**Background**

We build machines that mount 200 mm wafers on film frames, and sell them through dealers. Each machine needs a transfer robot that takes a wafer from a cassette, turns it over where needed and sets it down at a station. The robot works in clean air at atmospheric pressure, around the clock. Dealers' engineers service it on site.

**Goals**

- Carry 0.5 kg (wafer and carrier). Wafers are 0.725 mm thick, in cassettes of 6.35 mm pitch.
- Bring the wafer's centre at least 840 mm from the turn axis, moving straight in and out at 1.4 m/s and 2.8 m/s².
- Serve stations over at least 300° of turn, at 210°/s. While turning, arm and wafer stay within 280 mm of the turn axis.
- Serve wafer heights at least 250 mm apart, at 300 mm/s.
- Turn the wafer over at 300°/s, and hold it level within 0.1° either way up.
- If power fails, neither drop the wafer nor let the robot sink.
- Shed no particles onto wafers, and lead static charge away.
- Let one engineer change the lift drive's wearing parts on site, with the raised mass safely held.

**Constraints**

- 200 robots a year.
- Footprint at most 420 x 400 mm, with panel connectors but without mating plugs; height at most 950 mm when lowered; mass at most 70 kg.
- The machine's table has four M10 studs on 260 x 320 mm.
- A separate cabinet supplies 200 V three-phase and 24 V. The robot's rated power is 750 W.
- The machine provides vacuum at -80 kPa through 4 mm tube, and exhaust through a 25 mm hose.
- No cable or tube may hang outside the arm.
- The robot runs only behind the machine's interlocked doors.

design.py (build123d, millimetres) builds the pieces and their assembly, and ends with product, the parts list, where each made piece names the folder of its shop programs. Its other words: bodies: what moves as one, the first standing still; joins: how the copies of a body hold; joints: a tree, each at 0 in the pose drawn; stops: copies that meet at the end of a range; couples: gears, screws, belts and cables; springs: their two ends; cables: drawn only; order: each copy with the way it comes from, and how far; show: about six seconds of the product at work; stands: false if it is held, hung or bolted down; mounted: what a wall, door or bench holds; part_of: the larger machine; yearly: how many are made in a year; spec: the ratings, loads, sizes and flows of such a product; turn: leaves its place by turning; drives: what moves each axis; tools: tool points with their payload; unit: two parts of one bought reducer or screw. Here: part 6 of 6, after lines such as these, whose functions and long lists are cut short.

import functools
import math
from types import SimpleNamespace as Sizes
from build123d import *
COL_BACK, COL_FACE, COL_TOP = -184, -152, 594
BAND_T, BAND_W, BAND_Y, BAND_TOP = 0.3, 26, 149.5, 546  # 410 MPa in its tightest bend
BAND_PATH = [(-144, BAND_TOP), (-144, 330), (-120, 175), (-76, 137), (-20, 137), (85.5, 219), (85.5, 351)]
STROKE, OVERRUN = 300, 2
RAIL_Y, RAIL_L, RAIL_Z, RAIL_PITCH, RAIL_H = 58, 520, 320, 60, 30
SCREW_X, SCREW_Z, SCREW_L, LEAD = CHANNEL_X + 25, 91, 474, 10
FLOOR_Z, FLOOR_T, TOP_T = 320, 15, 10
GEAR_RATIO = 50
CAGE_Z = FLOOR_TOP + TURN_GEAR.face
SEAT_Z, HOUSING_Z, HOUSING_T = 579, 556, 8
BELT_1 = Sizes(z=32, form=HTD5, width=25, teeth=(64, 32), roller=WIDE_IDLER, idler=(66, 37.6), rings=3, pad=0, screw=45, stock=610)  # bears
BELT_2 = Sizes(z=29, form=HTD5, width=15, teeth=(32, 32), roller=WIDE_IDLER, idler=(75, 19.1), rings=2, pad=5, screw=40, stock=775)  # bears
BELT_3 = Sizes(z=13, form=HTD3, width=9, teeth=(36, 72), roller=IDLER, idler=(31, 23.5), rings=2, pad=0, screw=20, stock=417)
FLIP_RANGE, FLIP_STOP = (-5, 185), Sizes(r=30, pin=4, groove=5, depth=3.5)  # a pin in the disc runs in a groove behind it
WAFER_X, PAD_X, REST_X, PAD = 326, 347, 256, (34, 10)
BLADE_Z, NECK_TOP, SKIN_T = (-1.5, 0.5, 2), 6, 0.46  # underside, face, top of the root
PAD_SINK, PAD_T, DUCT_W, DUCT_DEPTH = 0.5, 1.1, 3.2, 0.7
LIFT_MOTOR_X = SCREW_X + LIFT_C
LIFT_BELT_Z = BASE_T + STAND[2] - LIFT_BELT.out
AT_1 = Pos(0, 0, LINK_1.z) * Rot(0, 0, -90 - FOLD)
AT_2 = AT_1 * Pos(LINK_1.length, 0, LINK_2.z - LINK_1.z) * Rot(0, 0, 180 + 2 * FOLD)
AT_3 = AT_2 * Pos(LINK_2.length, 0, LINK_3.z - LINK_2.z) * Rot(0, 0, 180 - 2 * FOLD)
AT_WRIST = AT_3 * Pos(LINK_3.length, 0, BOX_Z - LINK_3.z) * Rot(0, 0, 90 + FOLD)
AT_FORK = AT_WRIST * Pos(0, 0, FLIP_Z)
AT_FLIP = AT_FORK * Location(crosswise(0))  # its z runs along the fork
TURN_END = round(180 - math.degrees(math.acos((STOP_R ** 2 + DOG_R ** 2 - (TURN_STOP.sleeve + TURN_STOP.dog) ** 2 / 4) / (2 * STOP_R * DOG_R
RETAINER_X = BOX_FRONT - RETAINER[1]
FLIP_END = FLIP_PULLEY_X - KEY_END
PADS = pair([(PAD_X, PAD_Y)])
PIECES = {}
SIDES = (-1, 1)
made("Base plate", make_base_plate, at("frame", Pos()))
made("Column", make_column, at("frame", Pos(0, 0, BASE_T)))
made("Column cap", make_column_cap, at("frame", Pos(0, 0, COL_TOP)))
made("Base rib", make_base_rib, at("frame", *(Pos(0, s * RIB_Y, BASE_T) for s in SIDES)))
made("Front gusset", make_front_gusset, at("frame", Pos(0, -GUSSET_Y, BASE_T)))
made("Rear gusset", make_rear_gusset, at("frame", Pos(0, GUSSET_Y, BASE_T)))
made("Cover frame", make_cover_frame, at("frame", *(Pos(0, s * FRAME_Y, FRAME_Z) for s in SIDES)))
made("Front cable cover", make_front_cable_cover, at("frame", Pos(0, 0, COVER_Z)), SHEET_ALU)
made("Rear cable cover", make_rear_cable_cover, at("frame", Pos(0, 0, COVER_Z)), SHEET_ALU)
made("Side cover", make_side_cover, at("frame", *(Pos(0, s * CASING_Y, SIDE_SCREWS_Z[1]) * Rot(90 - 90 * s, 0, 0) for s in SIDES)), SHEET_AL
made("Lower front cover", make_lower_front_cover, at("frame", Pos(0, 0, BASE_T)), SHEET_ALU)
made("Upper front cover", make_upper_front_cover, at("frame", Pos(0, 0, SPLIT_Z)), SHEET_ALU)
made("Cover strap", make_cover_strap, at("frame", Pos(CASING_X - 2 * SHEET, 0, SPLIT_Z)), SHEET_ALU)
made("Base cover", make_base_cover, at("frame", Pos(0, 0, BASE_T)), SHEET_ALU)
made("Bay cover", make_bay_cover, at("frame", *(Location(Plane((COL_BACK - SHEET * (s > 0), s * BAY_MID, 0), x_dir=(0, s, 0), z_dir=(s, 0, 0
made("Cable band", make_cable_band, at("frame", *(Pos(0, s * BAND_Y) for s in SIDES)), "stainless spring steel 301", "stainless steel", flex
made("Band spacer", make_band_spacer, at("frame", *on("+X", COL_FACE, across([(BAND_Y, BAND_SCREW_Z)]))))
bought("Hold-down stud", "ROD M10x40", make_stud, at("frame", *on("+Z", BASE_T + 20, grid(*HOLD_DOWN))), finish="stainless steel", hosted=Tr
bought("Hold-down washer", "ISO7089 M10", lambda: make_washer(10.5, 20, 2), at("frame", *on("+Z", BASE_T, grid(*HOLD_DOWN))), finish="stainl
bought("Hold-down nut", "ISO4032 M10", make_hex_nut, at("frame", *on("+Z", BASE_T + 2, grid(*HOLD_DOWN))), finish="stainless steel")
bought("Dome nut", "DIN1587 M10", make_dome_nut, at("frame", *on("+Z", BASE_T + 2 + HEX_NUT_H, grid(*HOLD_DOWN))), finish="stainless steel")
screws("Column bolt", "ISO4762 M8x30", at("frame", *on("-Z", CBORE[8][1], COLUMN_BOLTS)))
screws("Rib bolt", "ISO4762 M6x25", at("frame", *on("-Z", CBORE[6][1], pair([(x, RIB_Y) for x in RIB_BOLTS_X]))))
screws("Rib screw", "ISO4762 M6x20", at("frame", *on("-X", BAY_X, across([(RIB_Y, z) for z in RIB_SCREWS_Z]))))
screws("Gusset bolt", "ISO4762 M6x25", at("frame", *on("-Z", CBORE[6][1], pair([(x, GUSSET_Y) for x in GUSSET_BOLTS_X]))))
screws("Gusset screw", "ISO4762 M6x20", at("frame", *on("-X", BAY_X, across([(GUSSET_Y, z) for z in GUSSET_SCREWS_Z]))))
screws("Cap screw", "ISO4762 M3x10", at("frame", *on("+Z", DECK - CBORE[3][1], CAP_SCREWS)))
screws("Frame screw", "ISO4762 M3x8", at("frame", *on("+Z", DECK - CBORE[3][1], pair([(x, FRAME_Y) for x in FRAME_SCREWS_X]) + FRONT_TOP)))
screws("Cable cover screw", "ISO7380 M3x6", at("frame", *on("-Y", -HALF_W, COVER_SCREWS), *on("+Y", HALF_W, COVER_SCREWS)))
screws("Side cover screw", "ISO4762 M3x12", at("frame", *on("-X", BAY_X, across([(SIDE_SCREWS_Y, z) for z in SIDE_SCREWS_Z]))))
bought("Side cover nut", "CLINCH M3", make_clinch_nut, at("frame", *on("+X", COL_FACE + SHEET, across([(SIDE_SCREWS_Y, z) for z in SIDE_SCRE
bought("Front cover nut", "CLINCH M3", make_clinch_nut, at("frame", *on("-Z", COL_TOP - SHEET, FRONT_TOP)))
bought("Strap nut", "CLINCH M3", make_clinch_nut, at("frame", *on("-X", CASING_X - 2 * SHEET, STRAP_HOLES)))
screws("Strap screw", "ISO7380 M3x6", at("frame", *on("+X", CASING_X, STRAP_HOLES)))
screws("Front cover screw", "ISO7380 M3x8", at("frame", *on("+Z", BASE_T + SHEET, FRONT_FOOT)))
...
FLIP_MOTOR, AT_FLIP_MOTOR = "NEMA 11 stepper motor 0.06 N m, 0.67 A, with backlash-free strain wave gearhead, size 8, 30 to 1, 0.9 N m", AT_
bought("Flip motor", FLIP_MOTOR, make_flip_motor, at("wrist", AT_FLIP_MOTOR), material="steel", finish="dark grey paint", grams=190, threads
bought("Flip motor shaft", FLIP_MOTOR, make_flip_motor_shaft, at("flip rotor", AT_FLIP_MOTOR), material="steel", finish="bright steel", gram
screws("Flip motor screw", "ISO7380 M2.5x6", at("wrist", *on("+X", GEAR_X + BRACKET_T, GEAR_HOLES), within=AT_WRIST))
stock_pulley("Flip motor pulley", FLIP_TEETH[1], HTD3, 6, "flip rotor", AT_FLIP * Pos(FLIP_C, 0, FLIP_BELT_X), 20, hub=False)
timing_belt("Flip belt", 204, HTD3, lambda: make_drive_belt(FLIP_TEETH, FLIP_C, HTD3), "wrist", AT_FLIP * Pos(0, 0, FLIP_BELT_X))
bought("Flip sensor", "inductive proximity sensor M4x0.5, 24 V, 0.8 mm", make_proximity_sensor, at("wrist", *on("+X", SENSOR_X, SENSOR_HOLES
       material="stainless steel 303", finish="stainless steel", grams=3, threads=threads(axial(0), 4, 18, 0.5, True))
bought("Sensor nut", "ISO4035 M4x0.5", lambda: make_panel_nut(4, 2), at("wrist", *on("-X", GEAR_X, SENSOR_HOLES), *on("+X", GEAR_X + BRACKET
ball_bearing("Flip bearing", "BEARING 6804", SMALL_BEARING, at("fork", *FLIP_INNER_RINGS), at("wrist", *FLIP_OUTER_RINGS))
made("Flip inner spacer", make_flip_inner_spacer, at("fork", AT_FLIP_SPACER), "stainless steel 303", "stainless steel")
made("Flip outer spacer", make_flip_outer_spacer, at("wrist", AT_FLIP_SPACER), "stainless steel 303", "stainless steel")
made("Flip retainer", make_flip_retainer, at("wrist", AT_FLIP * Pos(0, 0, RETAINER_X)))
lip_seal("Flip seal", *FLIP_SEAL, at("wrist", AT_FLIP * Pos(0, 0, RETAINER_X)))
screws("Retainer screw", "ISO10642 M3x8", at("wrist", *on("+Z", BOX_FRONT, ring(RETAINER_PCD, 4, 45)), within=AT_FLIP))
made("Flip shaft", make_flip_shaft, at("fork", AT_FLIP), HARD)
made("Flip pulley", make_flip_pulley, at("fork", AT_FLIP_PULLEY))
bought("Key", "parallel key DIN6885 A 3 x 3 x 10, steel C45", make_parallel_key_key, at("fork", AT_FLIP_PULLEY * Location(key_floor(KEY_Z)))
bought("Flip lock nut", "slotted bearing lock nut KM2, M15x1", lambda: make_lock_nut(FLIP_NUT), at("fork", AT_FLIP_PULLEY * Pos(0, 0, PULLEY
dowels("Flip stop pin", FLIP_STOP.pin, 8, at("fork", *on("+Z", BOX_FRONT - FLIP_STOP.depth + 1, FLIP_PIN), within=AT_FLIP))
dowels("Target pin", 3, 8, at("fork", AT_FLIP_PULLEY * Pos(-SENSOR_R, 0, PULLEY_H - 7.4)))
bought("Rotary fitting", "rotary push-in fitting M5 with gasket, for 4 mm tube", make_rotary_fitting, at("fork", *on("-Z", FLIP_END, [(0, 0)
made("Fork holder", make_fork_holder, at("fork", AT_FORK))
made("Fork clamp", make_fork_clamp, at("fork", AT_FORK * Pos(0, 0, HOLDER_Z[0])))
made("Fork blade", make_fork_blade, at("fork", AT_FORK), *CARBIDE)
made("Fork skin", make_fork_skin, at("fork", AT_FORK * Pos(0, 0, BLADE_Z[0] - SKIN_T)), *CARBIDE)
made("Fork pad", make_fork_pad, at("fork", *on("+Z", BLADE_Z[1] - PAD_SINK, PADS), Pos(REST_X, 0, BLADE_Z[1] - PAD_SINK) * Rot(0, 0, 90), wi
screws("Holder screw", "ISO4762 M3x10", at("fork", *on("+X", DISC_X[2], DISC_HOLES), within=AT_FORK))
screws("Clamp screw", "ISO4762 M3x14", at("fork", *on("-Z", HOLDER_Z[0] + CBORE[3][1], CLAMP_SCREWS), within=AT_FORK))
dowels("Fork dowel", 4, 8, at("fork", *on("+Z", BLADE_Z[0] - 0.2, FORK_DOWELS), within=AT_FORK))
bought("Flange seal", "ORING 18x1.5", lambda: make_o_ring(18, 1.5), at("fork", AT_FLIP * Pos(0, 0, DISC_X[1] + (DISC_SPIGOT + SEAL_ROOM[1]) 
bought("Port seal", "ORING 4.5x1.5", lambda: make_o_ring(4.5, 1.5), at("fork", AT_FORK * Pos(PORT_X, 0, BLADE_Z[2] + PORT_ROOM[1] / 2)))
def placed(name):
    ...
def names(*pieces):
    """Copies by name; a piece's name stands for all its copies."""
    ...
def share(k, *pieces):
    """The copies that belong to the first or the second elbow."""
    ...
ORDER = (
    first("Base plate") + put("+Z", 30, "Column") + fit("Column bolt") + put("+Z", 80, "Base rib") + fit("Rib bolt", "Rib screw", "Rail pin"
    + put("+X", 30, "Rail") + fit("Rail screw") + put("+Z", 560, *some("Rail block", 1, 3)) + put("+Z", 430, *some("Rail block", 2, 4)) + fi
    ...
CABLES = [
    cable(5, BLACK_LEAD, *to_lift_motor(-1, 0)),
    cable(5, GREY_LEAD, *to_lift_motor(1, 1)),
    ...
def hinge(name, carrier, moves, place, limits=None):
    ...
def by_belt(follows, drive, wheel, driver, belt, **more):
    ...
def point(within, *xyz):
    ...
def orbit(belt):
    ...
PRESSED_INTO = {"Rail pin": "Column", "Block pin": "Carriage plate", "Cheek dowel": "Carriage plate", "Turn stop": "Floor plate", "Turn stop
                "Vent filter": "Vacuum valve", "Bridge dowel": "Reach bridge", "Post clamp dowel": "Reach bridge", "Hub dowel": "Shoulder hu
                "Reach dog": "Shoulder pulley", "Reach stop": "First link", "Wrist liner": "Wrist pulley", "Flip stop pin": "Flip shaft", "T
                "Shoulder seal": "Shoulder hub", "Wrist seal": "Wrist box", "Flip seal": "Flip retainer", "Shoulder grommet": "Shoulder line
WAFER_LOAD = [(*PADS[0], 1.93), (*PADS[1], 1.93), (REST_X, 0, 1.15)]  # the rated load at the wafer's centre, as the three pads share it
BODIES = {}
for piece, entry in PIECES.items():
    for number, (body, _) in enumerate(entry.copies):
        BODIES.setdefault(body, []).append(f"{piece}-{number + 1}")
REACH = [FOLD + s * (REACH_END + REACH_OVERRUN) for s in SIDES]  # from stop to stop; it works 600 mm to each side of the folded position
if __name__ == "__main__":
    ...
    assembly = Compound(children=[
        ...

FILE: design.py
        *placed("Floor grommet"),  # Floor grommet
        *placed("Window grommet"),  # Window grommet
        *placed("Vacuum valve"),  # Vacuum valve
        *placed("Valve screw"),  # Valve screw
        *placed("Vacuum tee"),  # Vacuum tee
        *placed("Vent filter"),  # Vent filter
        *placed("Fan filter"),  # Fan filter
        *placed("Fan"),  # Fan
        *placed("Fan screw"),  # Fan screw
        *placed("Pressure switch"),  # Pressure switch
        *placed("Switch adapter"),  # Switch adapter
        *placed("Switch window"),  # Switch window
        *placed("Switch blank"),  # Switch blank
        *placed("Turn stop"),  # Turn stop

        *placed("Turn stop sleeve"),  # Turn stop sleeve
        *placed("Turn motor stator"),  # Turn motor stator
        *placed("Turn motor rotor"),  # Turn motor rotor
        *placed("Turn motor encoder"),  # Turn motor encoder
        *placed("Turn motor screw"),  # Turn motor screw
        *placed("Turn motor pulley"),  # Turn motor pulley
        *placed("Turn motor pulley set screw"),  # Turn motor pulley set screw
        *placed("Turn reducer housing"),  # Turn reducer housing
        *placed("Turn reducer output"),  # Turn reducer output
        *placed("Turn reducer input"),  # Turn reducer input
        *placed("Turn reducer screw"),  # Turn reducer screw
        *placed("Turn pulley screw"),  # Turn pulley screw
        *placed("Turn pulley"),  # Turn pulley
        *placed("Turn belt"),  # Turn belt
        *placed("Turn plate"),  # Turn plate
        *placed("Cable liner"),  # Cable liner
        *placed("Cage wall"),  # Cage wall
        *placed("Reach bridge"),  # Reach bridge
        *placed("Reach housing"),  # Reach housing
        *placed("Reach pulley"),  # Reach pulley
        *placed("Shoulder hub"),  # Shoulder hub
        *placed("Shoulder seal"),  # Shoulder seal
        *placed("Turn plate screw"),  # Turn plate screw
        *placed("Turn dog"),  # Turn dog
        *placed("Liner screw"),  # Liner screw
        *placed("Clip standoff"),  # Clip standoff
        *placed("Cable clip"),  # Cable clip
        *placed("Clip screw"),  # Clip screw
        *placed("Wall dowel"),  # Wall dowel
        *placed("Wall foot screw"),  # Wall foot screw
        *placed("Wall top screw"),  # Wall top screw
        *placed("Reach bridge screw"),  # Reach bridge screw
        *placed("Bridge dowel"),  # Bridge dowel
        *placed("Post clamp"),  # Post clamp
        *placed("Post clamp dowel"),  # Post clamp dowel
        *placed("Post clamp screw"),  # Post clamp screw
        *placed("Post clamp bolt"),  # Post clamp bolt
        *placed("Reach motor stator"),  # Reach motor stator
        *placed("Reach motor rotor"),  # Reach motor rotor
        *placed("Reach motor encoder"),  # Reach motor encoder
        *placed("Reach motor screw"),  # Reach motor screw
        *placed("Reach motor washer"),  # Reach motor washer
        *placed("Reach motor nut"),  # Reach motor nut
        *placed("Reach motor pulley"),  # Reach motor pulley
        *placed("Reach motor pulley set screw"),  # Reach motor pulley set screw
        *placed("Reach reducer housing"),  # Reach reducer housing
        *placed("Reach reducer output"),  # Reach reducer output
        *placed("Reach reducer input"),  # Reach reducer input
        *placed("Reach reducer screw"),  # Reach reducer screw
        *placed("Reach pulley screw"),  # Reach pulley screw
        *placed("Reach belt"),  # Reach belt
        *placed("Post bearing inner ring"),  # Post bearing inner ring
        *placed("Post bearing outer ring"),  # Post bearing outer ring
        *placed("Hub screw"),  # Hub screw
        *placed("Hub dowel"),  # Hub dowel
        *placed("Shoulder post"),  # Shoulder post
        *placed("Shoulder liner"),  # Shoulder liner
        *placed("Shoulder belt flange"),  # Shoulder belt flange
        *placed("Shoulder pulley"),  # Shoulder pulley
        *placed("Shoulder pulley screw"),  # Shoulder pulley screw
        *placed("Shoulder pulley dowel"),  # Shoulder pulley dowel
        *placed("Reach dog"),  # Reach dog
        *placed("Reach stop"),  # Reach stop
        *placed("Reach stop sleeve"),  # Reach stop sleeve
        *placed("First link"),  # First link
        *placed("First top lid"),  # First top lid
        *placed("First bottom lid"),  # First bottom lid
        *placed("First eccentric"),  # First eccentric
        *placed("First belt"),  # First belt
        *placed("First eccentric screw"),  # First eccentric screw
        *placed("First top lid screw"),  # First top lid screw
        *placed("First bottom lid screw"),  # First bottom lid screw
        *placed("Second link"),  # Second link
        *placed("Second top lid"),  # Second top lid
        *placed("Second bottom lid"),  # Second bottom lid
        *placed("Second eccentric"),  # Second eccentric
        *placed("Second belt"),  # Second belt
        *placed("Second eccentric screw"),  # Second eccentric screw
        *placed("Second top lid screw"),  # Second top lid screw
        *placed("Second bottom lid screw"),  # Second bottom lid screw
        *placed("Third link"),  # Third link
        *placed("Third top lid"),  # Third top lid
        *placed("Third bottom lid"),  # Third bottom lid
        *placed("Third eccentric"),  # Third eccentric
        *placed("Third belt"),  # Third belt
        *placed("Third eccentric screw"),  # Third eccentric screw
        *placed("Third top lid screw"),  # Third top lid screw
        *placed("Third bottom lid screw"),  # Third bottom lid screw
        *placed("Wide idler inner ring"),  # Wide idler inner ring
        *placed("Wide idler outer ring"),  # Wide idler outer ring
        *placed("Idler inner ring"),  # Idler inner ring
        *placed("Idler outer ring"),  # Idler outer ring
        *placed("First collar"),  # First collar
        *placed("Second collar"),  # Second collar
        *placed("First elbow post"),  # First elbow post
        *placed("Second elbow post"),  # Second elbow post
        *placed("Spindle"),  # Spindle
        *placed("Clamp ring"),  # Clamp ring
        *placed("Driven pulley"),  # Driven pulley
        *placed("Narrow driven pulley"),  # Narrow driven pulley
        *placed("Elbow belt flange"),  # Elbow belt flange
        *placed("Post bridge"),  # Post bridge
        *placed("First elbow liner"),  # First elbow liner
        *placed("First driven screw"),  # First driven screw
        *placed("Second elbow liner"),  # Second elbow liner
        *placed("Second driven screw"),  # Second driven screw
        *placed("Elbow bearing outer ring"),  # Elbow bearing outer ring
        *placed("Elbow bearing inner ring"),  # Elbow bearing inner ring
        *placed("Elbow seal"),  # Elbow seal
        *placed("Collar screw"),  # Collar screw
        *placed("Driven dowel"),  # Driven dowel
        *placed("Elbow post screw"),  # Elbow post screw
        *placed("Post bridge screw"),  # Post bridge screw
        *placed("Spindle screw"),  # Spindle screw
        *placed("Post bush"),  # Post bush
        *placed("Spindle dowel"),  # Spindle dowel
        *placed("First shelf"),  # First shelf
        *placed("First shelf standoff"),  # First shelf standoff
        *placed("First shelf screw"),  # First shelf screw
        *placed("First coil clip screw"),  # First coil clip screw
        *placed("Second shelf"),  # Second shelf
        *placed("Second shelf standoff"),  # Second shelf standoff
        *placed("Second shelf screw"),  # Second shelf screw
        *placed("Second coil clip screw"),  # Second coil clip screw
        *placed("Third shelf"),  # Third shelf
        *placed("Third shelf standoff"),  # Third shelf standoff
        *placed("Third shelf screw"),  # Third shelf screw
        *placed("Third coil clip screw"),  # Third coil clip screw
        *placed("Shoulder grommet"),  # Shoulder grommet
        *placed("Elbow grommet"),  # Elbow grommet
        *placed("Wrist grommet"),  # Wrist grommet
        *placed("Coil clip"),  # Coil clip
        *placed("Wrist coil clip washer"),  # Wrist coil clip washer
        *placed("Wrist coil clip screw"),  # Wrist coil clip screw
        *placed("Arm union"),  # Arm union
        *placed("Arm plug"),  # Arm plug
        *placed("Arm clip"),  # Arm clip
        *placed("Arm clip screw"),  # Arm clip screw
        *placed("Wrist bearing outer ring"),  # Wrist bearing outer ring
        *placed("Wrist bearing inner ring"),  # Wrist bearing inner ring
        *placed("Wrist bearing screw"),  # Wrist bearing screw
        *placed("Wrist pulley"),  # Wrist pulley
        *placed("Wrist pulley screw"),  # Wrist pulley screw
        *placed("Wrist belt flange"),  # Wrist belt flange
        *placed("Wrist flange screw"),  # Wrist flange screw
        *placed("Wrist liner"),  # Wrist liner
        *placed("Wrist box"),  # Wrist box
        *placed("Wrist seal"),  # Wrist seal
        *placed("Wrist lid"),  # Wrist lid
        *placed("Motor bracket"),  # Motor bracket
        *placed("Sensor bracket"),  # Sensor bracket
        *placed("Earth wiper"),  # Earth wiper
        *placed("Wrist board"),  # Wrist board
        *placed("Wrist box screw"),  # Wrist box screw
        *placed("Wrist lid screw"),  # Wrist lid screw
        *placed("Motor bracket washer"),  # Motor bracket washer
        *placed("Motor bracket screw"),  # Motor bracket screw
        *placed("Sensor bracket screw"),  # Sensor bracket screw
        *placed("Wrist standoff"),  # Wrist standoff
        *placed("Wrist board screw"),  # Wrist board screw
        *placed("Flip motor"),  # Flip motor
        *placed("Flip motor shaft"),  # Flip motor shaft
        *placed("Flip motor screw"),  # Flip motor screw
        *placed("Flip motor pulley"),  # Flip motor pulley
        *placed("Flip motor pulley set screw"),  # Flip motor pulley set screw
        *placed("Flip belt"),  # Flip belt
        *placed("Flip sensor"),  # Flip sensor
        *placed("Sensor nut"),  # Sensor nut
        *placed("Flip bearing inner ring"),  # Flip bearing inner ring
        *placed("Flip bearing outer ring"),  # Flip bearing outer ring
        *placed("Flip inner spacer"),  # Flip inner spacer
        *placed("Flip outer spacer"),  # Flip outer spacer
        *placed("Flip retainer"),  # Flip retainer
        *placed("Flip seal"),  # Flip seal
        *placed("Retainer screw"),  # Retainer screw
        *placed("Flip shaft"),  # Flip shaft
        *placed("Flip pulley"),  # Flip pulley
        *placed("Key"),  # Key
        *placed("Flip lock nut"),  # Flip lock nut
        *placed("Flip stop pin"),  # Flip stop pin
        *placed("Target pin"),  # Target pin
        *placed("Rotary fitting"),  # Rotary fitting
        *placed("Fork holder"),  # Fork holder
        *placed("Fork clamp"),  # Fork clamp
        *placed("Fork blade"),  # Fork blade
        *placed("Fork skin"),  # Fork skin
        *placed("Fork pad"),  # Fork pad
        *placed("Holder screw"),  # Holder screw
        *placed("Clamp screw"),  # Clamp screw
        *placed("Fork dowel"),  # Fork dowel
        *placed("Flange seal"),  # Flange seal
        *placed("Port seal"),  # Port seal
    ])

product = {
    "name": "Wafer transfer robot with three-link arm and flip wrist",
    "yearly": 200,
    "part_of": "wafer mounter",
    "stands": False,
    "mounted": ["Base plate-1", *names("Hold-down stud")],  # the studs are the mounter's, and run on into its table

    "pieces": {name: piece.entry for name, piece in PIECES.items()},
    "bodies": BODIES,
    "joins": [
        *([f"Side cover nut-{k + 1}", f"Side cover-{k // 3 + 1}", "press"] for k in range(6)),
        *([nut, "Upper front cover-1", "press"] for nut in names("Front cover nut")),  # self-clinching
        *([nut, "Cover strap-1", "press"] for nut in names("Strap nut")),
        ["Floating support bearing-1", "Ball screw-1", "press"],  # and held by the support unit's circlip
        ["Post bearing inner ring-1", "Shoulder post-1", "press"],  # a k5 seat, drawn at its nominal size
        ["Post clamp-1", "Shoulder post-1", "clamp"],
        *([idler.rings[0], f"{idler.nth} eccentric-1", "press"] for idler in IDLERS),
        *([f"{joint} liner-1", f"{joint} post-1", "press"] for joint in ("Shoulder", "First elbow", "Second elbow")),
        *([pin, f"{part}-1", "press"] for pins, part in PRESSED_INTO.items() for pin in names(pins)),
        *([pin, f"Spindle-{k}", "press"] for k in (1, 2) for pin in share(k, "Post bush", "Spindle dowel", "Driven dowel")),
        *([f"Wall dowel-{k + 1}", f"Cage wall-{k % 2 + 1}", "press"] for k in range(4)),
        *([f"Reach stop sleeve-{k}", f"Reach stop-{k}", "press"] for k in (1, 2)),
        *([f"Elbow {soft}-{k}", f"{nth} {seat}-1", "press"] for k, nth in ((1, "First"), (2, "Second")) for soft, seat in (("seal", "collar"), ("grommet", "elbow liner"))),
        *(["Arm clip-1", part, "clamp"] for part in names("Arm union", "Arm plug")),
        ["Switch adapter-1", "Top plate-1", "snap"],
        ["Switch window-1", "Switch adapter-1", "snap"],
        ["Switch blank-1", "Top plate-1", "snap"],
        *([part, "Fork blade-1", "glue"] for part in names("Fork skin", "Fork pad")),
    ],
    "joints": [
        {"name": "lift", "type": "slide", "on": "frame", "moves": "lift", "at": [COL_FACE, 0, RAIL_Z], "axis": [0, 0, 1], "range": [-OVERRUN, STROKE + OVERRUN]},
        hinge("turn", "lift", "turn", Pos(0, 0, CAGE_Z), [-TURN_END, TURN_END]),
        hinge("shoulder", "turn", "link 1", AT_1, REACH),
        hinge("elbow 1", "link 1", "link 2", AT_2, [-2 * a for a in REACH[::-1]]),
        hinge("elbow 2", "link 2", "link 3", AT_3, [2 * a for a in REACH]),
        hinge("wrist", "link 3", "wrist", AT_WRIST, [-a for a in REACH[::-1]]),
        hinge("flip", "wrist", "fork", AT_FLIP * Pos(0, 0, RETAINER_X), list(FLIP_RANGE)),
        hinge("lift screw", "frame", "lift screw", Pos(SCREW_X, 0, SCREW_Z)),
        hinge("lift rotor", "frame", "lift rotor", Pos(LIFT_MOTOR_X, 0, LIFT_BELT_Z)),
        hinge("turn input", "lift", "turn input", Pos(0, 0, FLOOR_Z)),
        hinge("turn rotor", "lift", "turn rotor", AT_TURN_MOTOR),
        hinge("reach input", "turn", "reach input", Pos(0, 0, SEAT_Z)),
        hinge("reach rotor", "turn", "reach rotor", AT_REACH_MOTOR),
        hinge("flip rotor", "wrist", "flip rotor", AT_FLIP_MOTOR),
        *(hinge(f"idler {k + 1}", idler.body, f"idler {k + 1}", idler.place) for k, idler in enumerate(IDLERS)),
    ],
    "stops": [
        {"joint": "lift", "at": -OVERRUN, "between": ["Carriage plate-1", "Lift buffer-1"]},
        {"joint": "lift", "at": STROKE + OVERRUN, "between": ["Lift buffer-3", "Floating support-1"]},
        *({"joint": "turn", "at": s * TURN_END, "between": ["Turn dog-1", "Turn stop sleeve-1"]} for s in SIDES),
        *({"joint": "shoulder", "at": end, "between": ["Reach dog-1", stop]} for end, stop in zip(REACH, names("Reach stop sleeve"))),
        *({"joint": "flip", "at": end, "between": ["Flip stop pin-1", "Wrist box-1"]} for end in FLIP_RANGE),
    ],
    "couples": [
        {"follows": "lift screw", "drive": "lift", "ratio": -360 / LEAD, "between": ["Ball screw-1", "Ball nut-1"], "unit": True},
        by_belt("lift rotor", "lift screw", "Lift motor pulley-1", "Screw pulley-1", "Lift belt-1"),
        {"follows": "turn input", "drive": "turn", "ratio": -GEAR_RATIO, "between": ["Turn reducer input-1", "Turn reducer output-1"], "unit": True},
        by_belt("turn rotor", "turn input", "Turn motor pulley-1", "Turn pulley-1", "Turn belt-1"),
        {"follows": "reach input", "drive": "shoulder", "ratio": -GEAR_RATIO, "between": ["Reach reducer input-1", "Reach reducer output-1"], "unit": True},
        by_belt("reach rotor", "reach input", "Reach motor pulley-1", "Reach pulley-1", "Reach belt-1"),
        # Each link carries its belt round a still pulley, so the pulley at its far end turns backward
        by_belt("elbow 1", "shoulder", "Driven pulley-1", "Shoulder pulley-1", "First belt-1", ratio=orbit(BELT_1)),
        by_belt("elbow 2", "elbow 1", "Narrow driven pulley-1", "First elbow post-1", "Second belt-1", ratio=orbit(BELT_2)),
        by_belt("wrist", "elbow 2", "Wrist pulley-1", "Second elbow post-1", "Third belt-1", ratio=orbit(BELT_3)),
        by_belt("flip rotor", "flip", "Flip motor pulley-1", "Flip pulley-1", "Flip belt-1"),
    ],
    # The cable bands are spring strips that flex along with the lift; they shape the loops, and carry none of the body's weight
    "springs": [{"copy": band, **{end: [body, [x, s * BAND_Y, z]] for end, body, (x, z) in (("from", "frame", BAND_PATH[0]), ("to", "lift", BAND_PATH[-1]))}} for s, band in zip(SIDES, names("Cable band"))],
    "drives": [
        {"joint": "lift", "by": ["Lift motor stator-1", "Lift motor rotor-1"], "rated": 700, "peak": 2100, "speed": 300, "brake": True},
        {"joint": "turn", "by": ["Turn motor stator-1", "Turn motor rotor-1"], "rated": 39, "peak": 98, "speed": 210},
        {"joint": "shoulder", "by": ["Reach motor stator-1", "Reach motor rotor-1"], "rated": 22, "peak": 56, "speed": 150},  # the amplifier is set to the rated torque
        {"joint": "flip", "by": ["Flip motor-1", "Flip motor shaft-1"], "rated": 1.1, "peak": 1.5, "speed": 300},
    ],
    "tools": [{"on": "Fork blade-1", "at": point(AT_FORK, WAFER_X, 0, BLADE_Z[1]), "payload_kg": 0.5}],
    "cables": CABLES,
    "order": ORDER,
    "show": [
        {"move": {"lift": 40, "shoulder": 90}, "seconds": 1.2},
        {"move": {"lift": 60}, "seconds": 0.4},
        {"move": {"shoulder": 0}, "seconds": 1},
        {"move": {"lift": 280, "turn": -90, "flip": 180}, "seconds": 1.4},
        {"move": {"shoulder": 85}, "seconds": 1},
        {"move": {"lift": 260}, "seconds": 0.4},
        {"move": {"shoulder": 0}, "seconds": 0.9},
        {"move": {"lift": 0, "turn": 0, "flip": 0}, "seconds": 1.3},
    ],
    "spec": {
        "grams": 62000,
        "volts": 200,
        "watts": 750,
        "loads": [{"on": "Fork blade-1", "newtons": newtons, "way": [0, 0, -1], "at": point(AT_FORK, x, y, BLADE_Z[1] - PAD_SINK)} for x, y, newtons in WAFER_LOAD],
        "flows": [{"of": "air", "bar": 0.8, "in": point(AT_FORK, *PADS[0], BLADE_Z[1] - PAD_SINK), "out": point(AT_FORK, FLIP_END - 5, 0, 0), "bore": DUCT_DEPTH - 0.1}],
    },
}
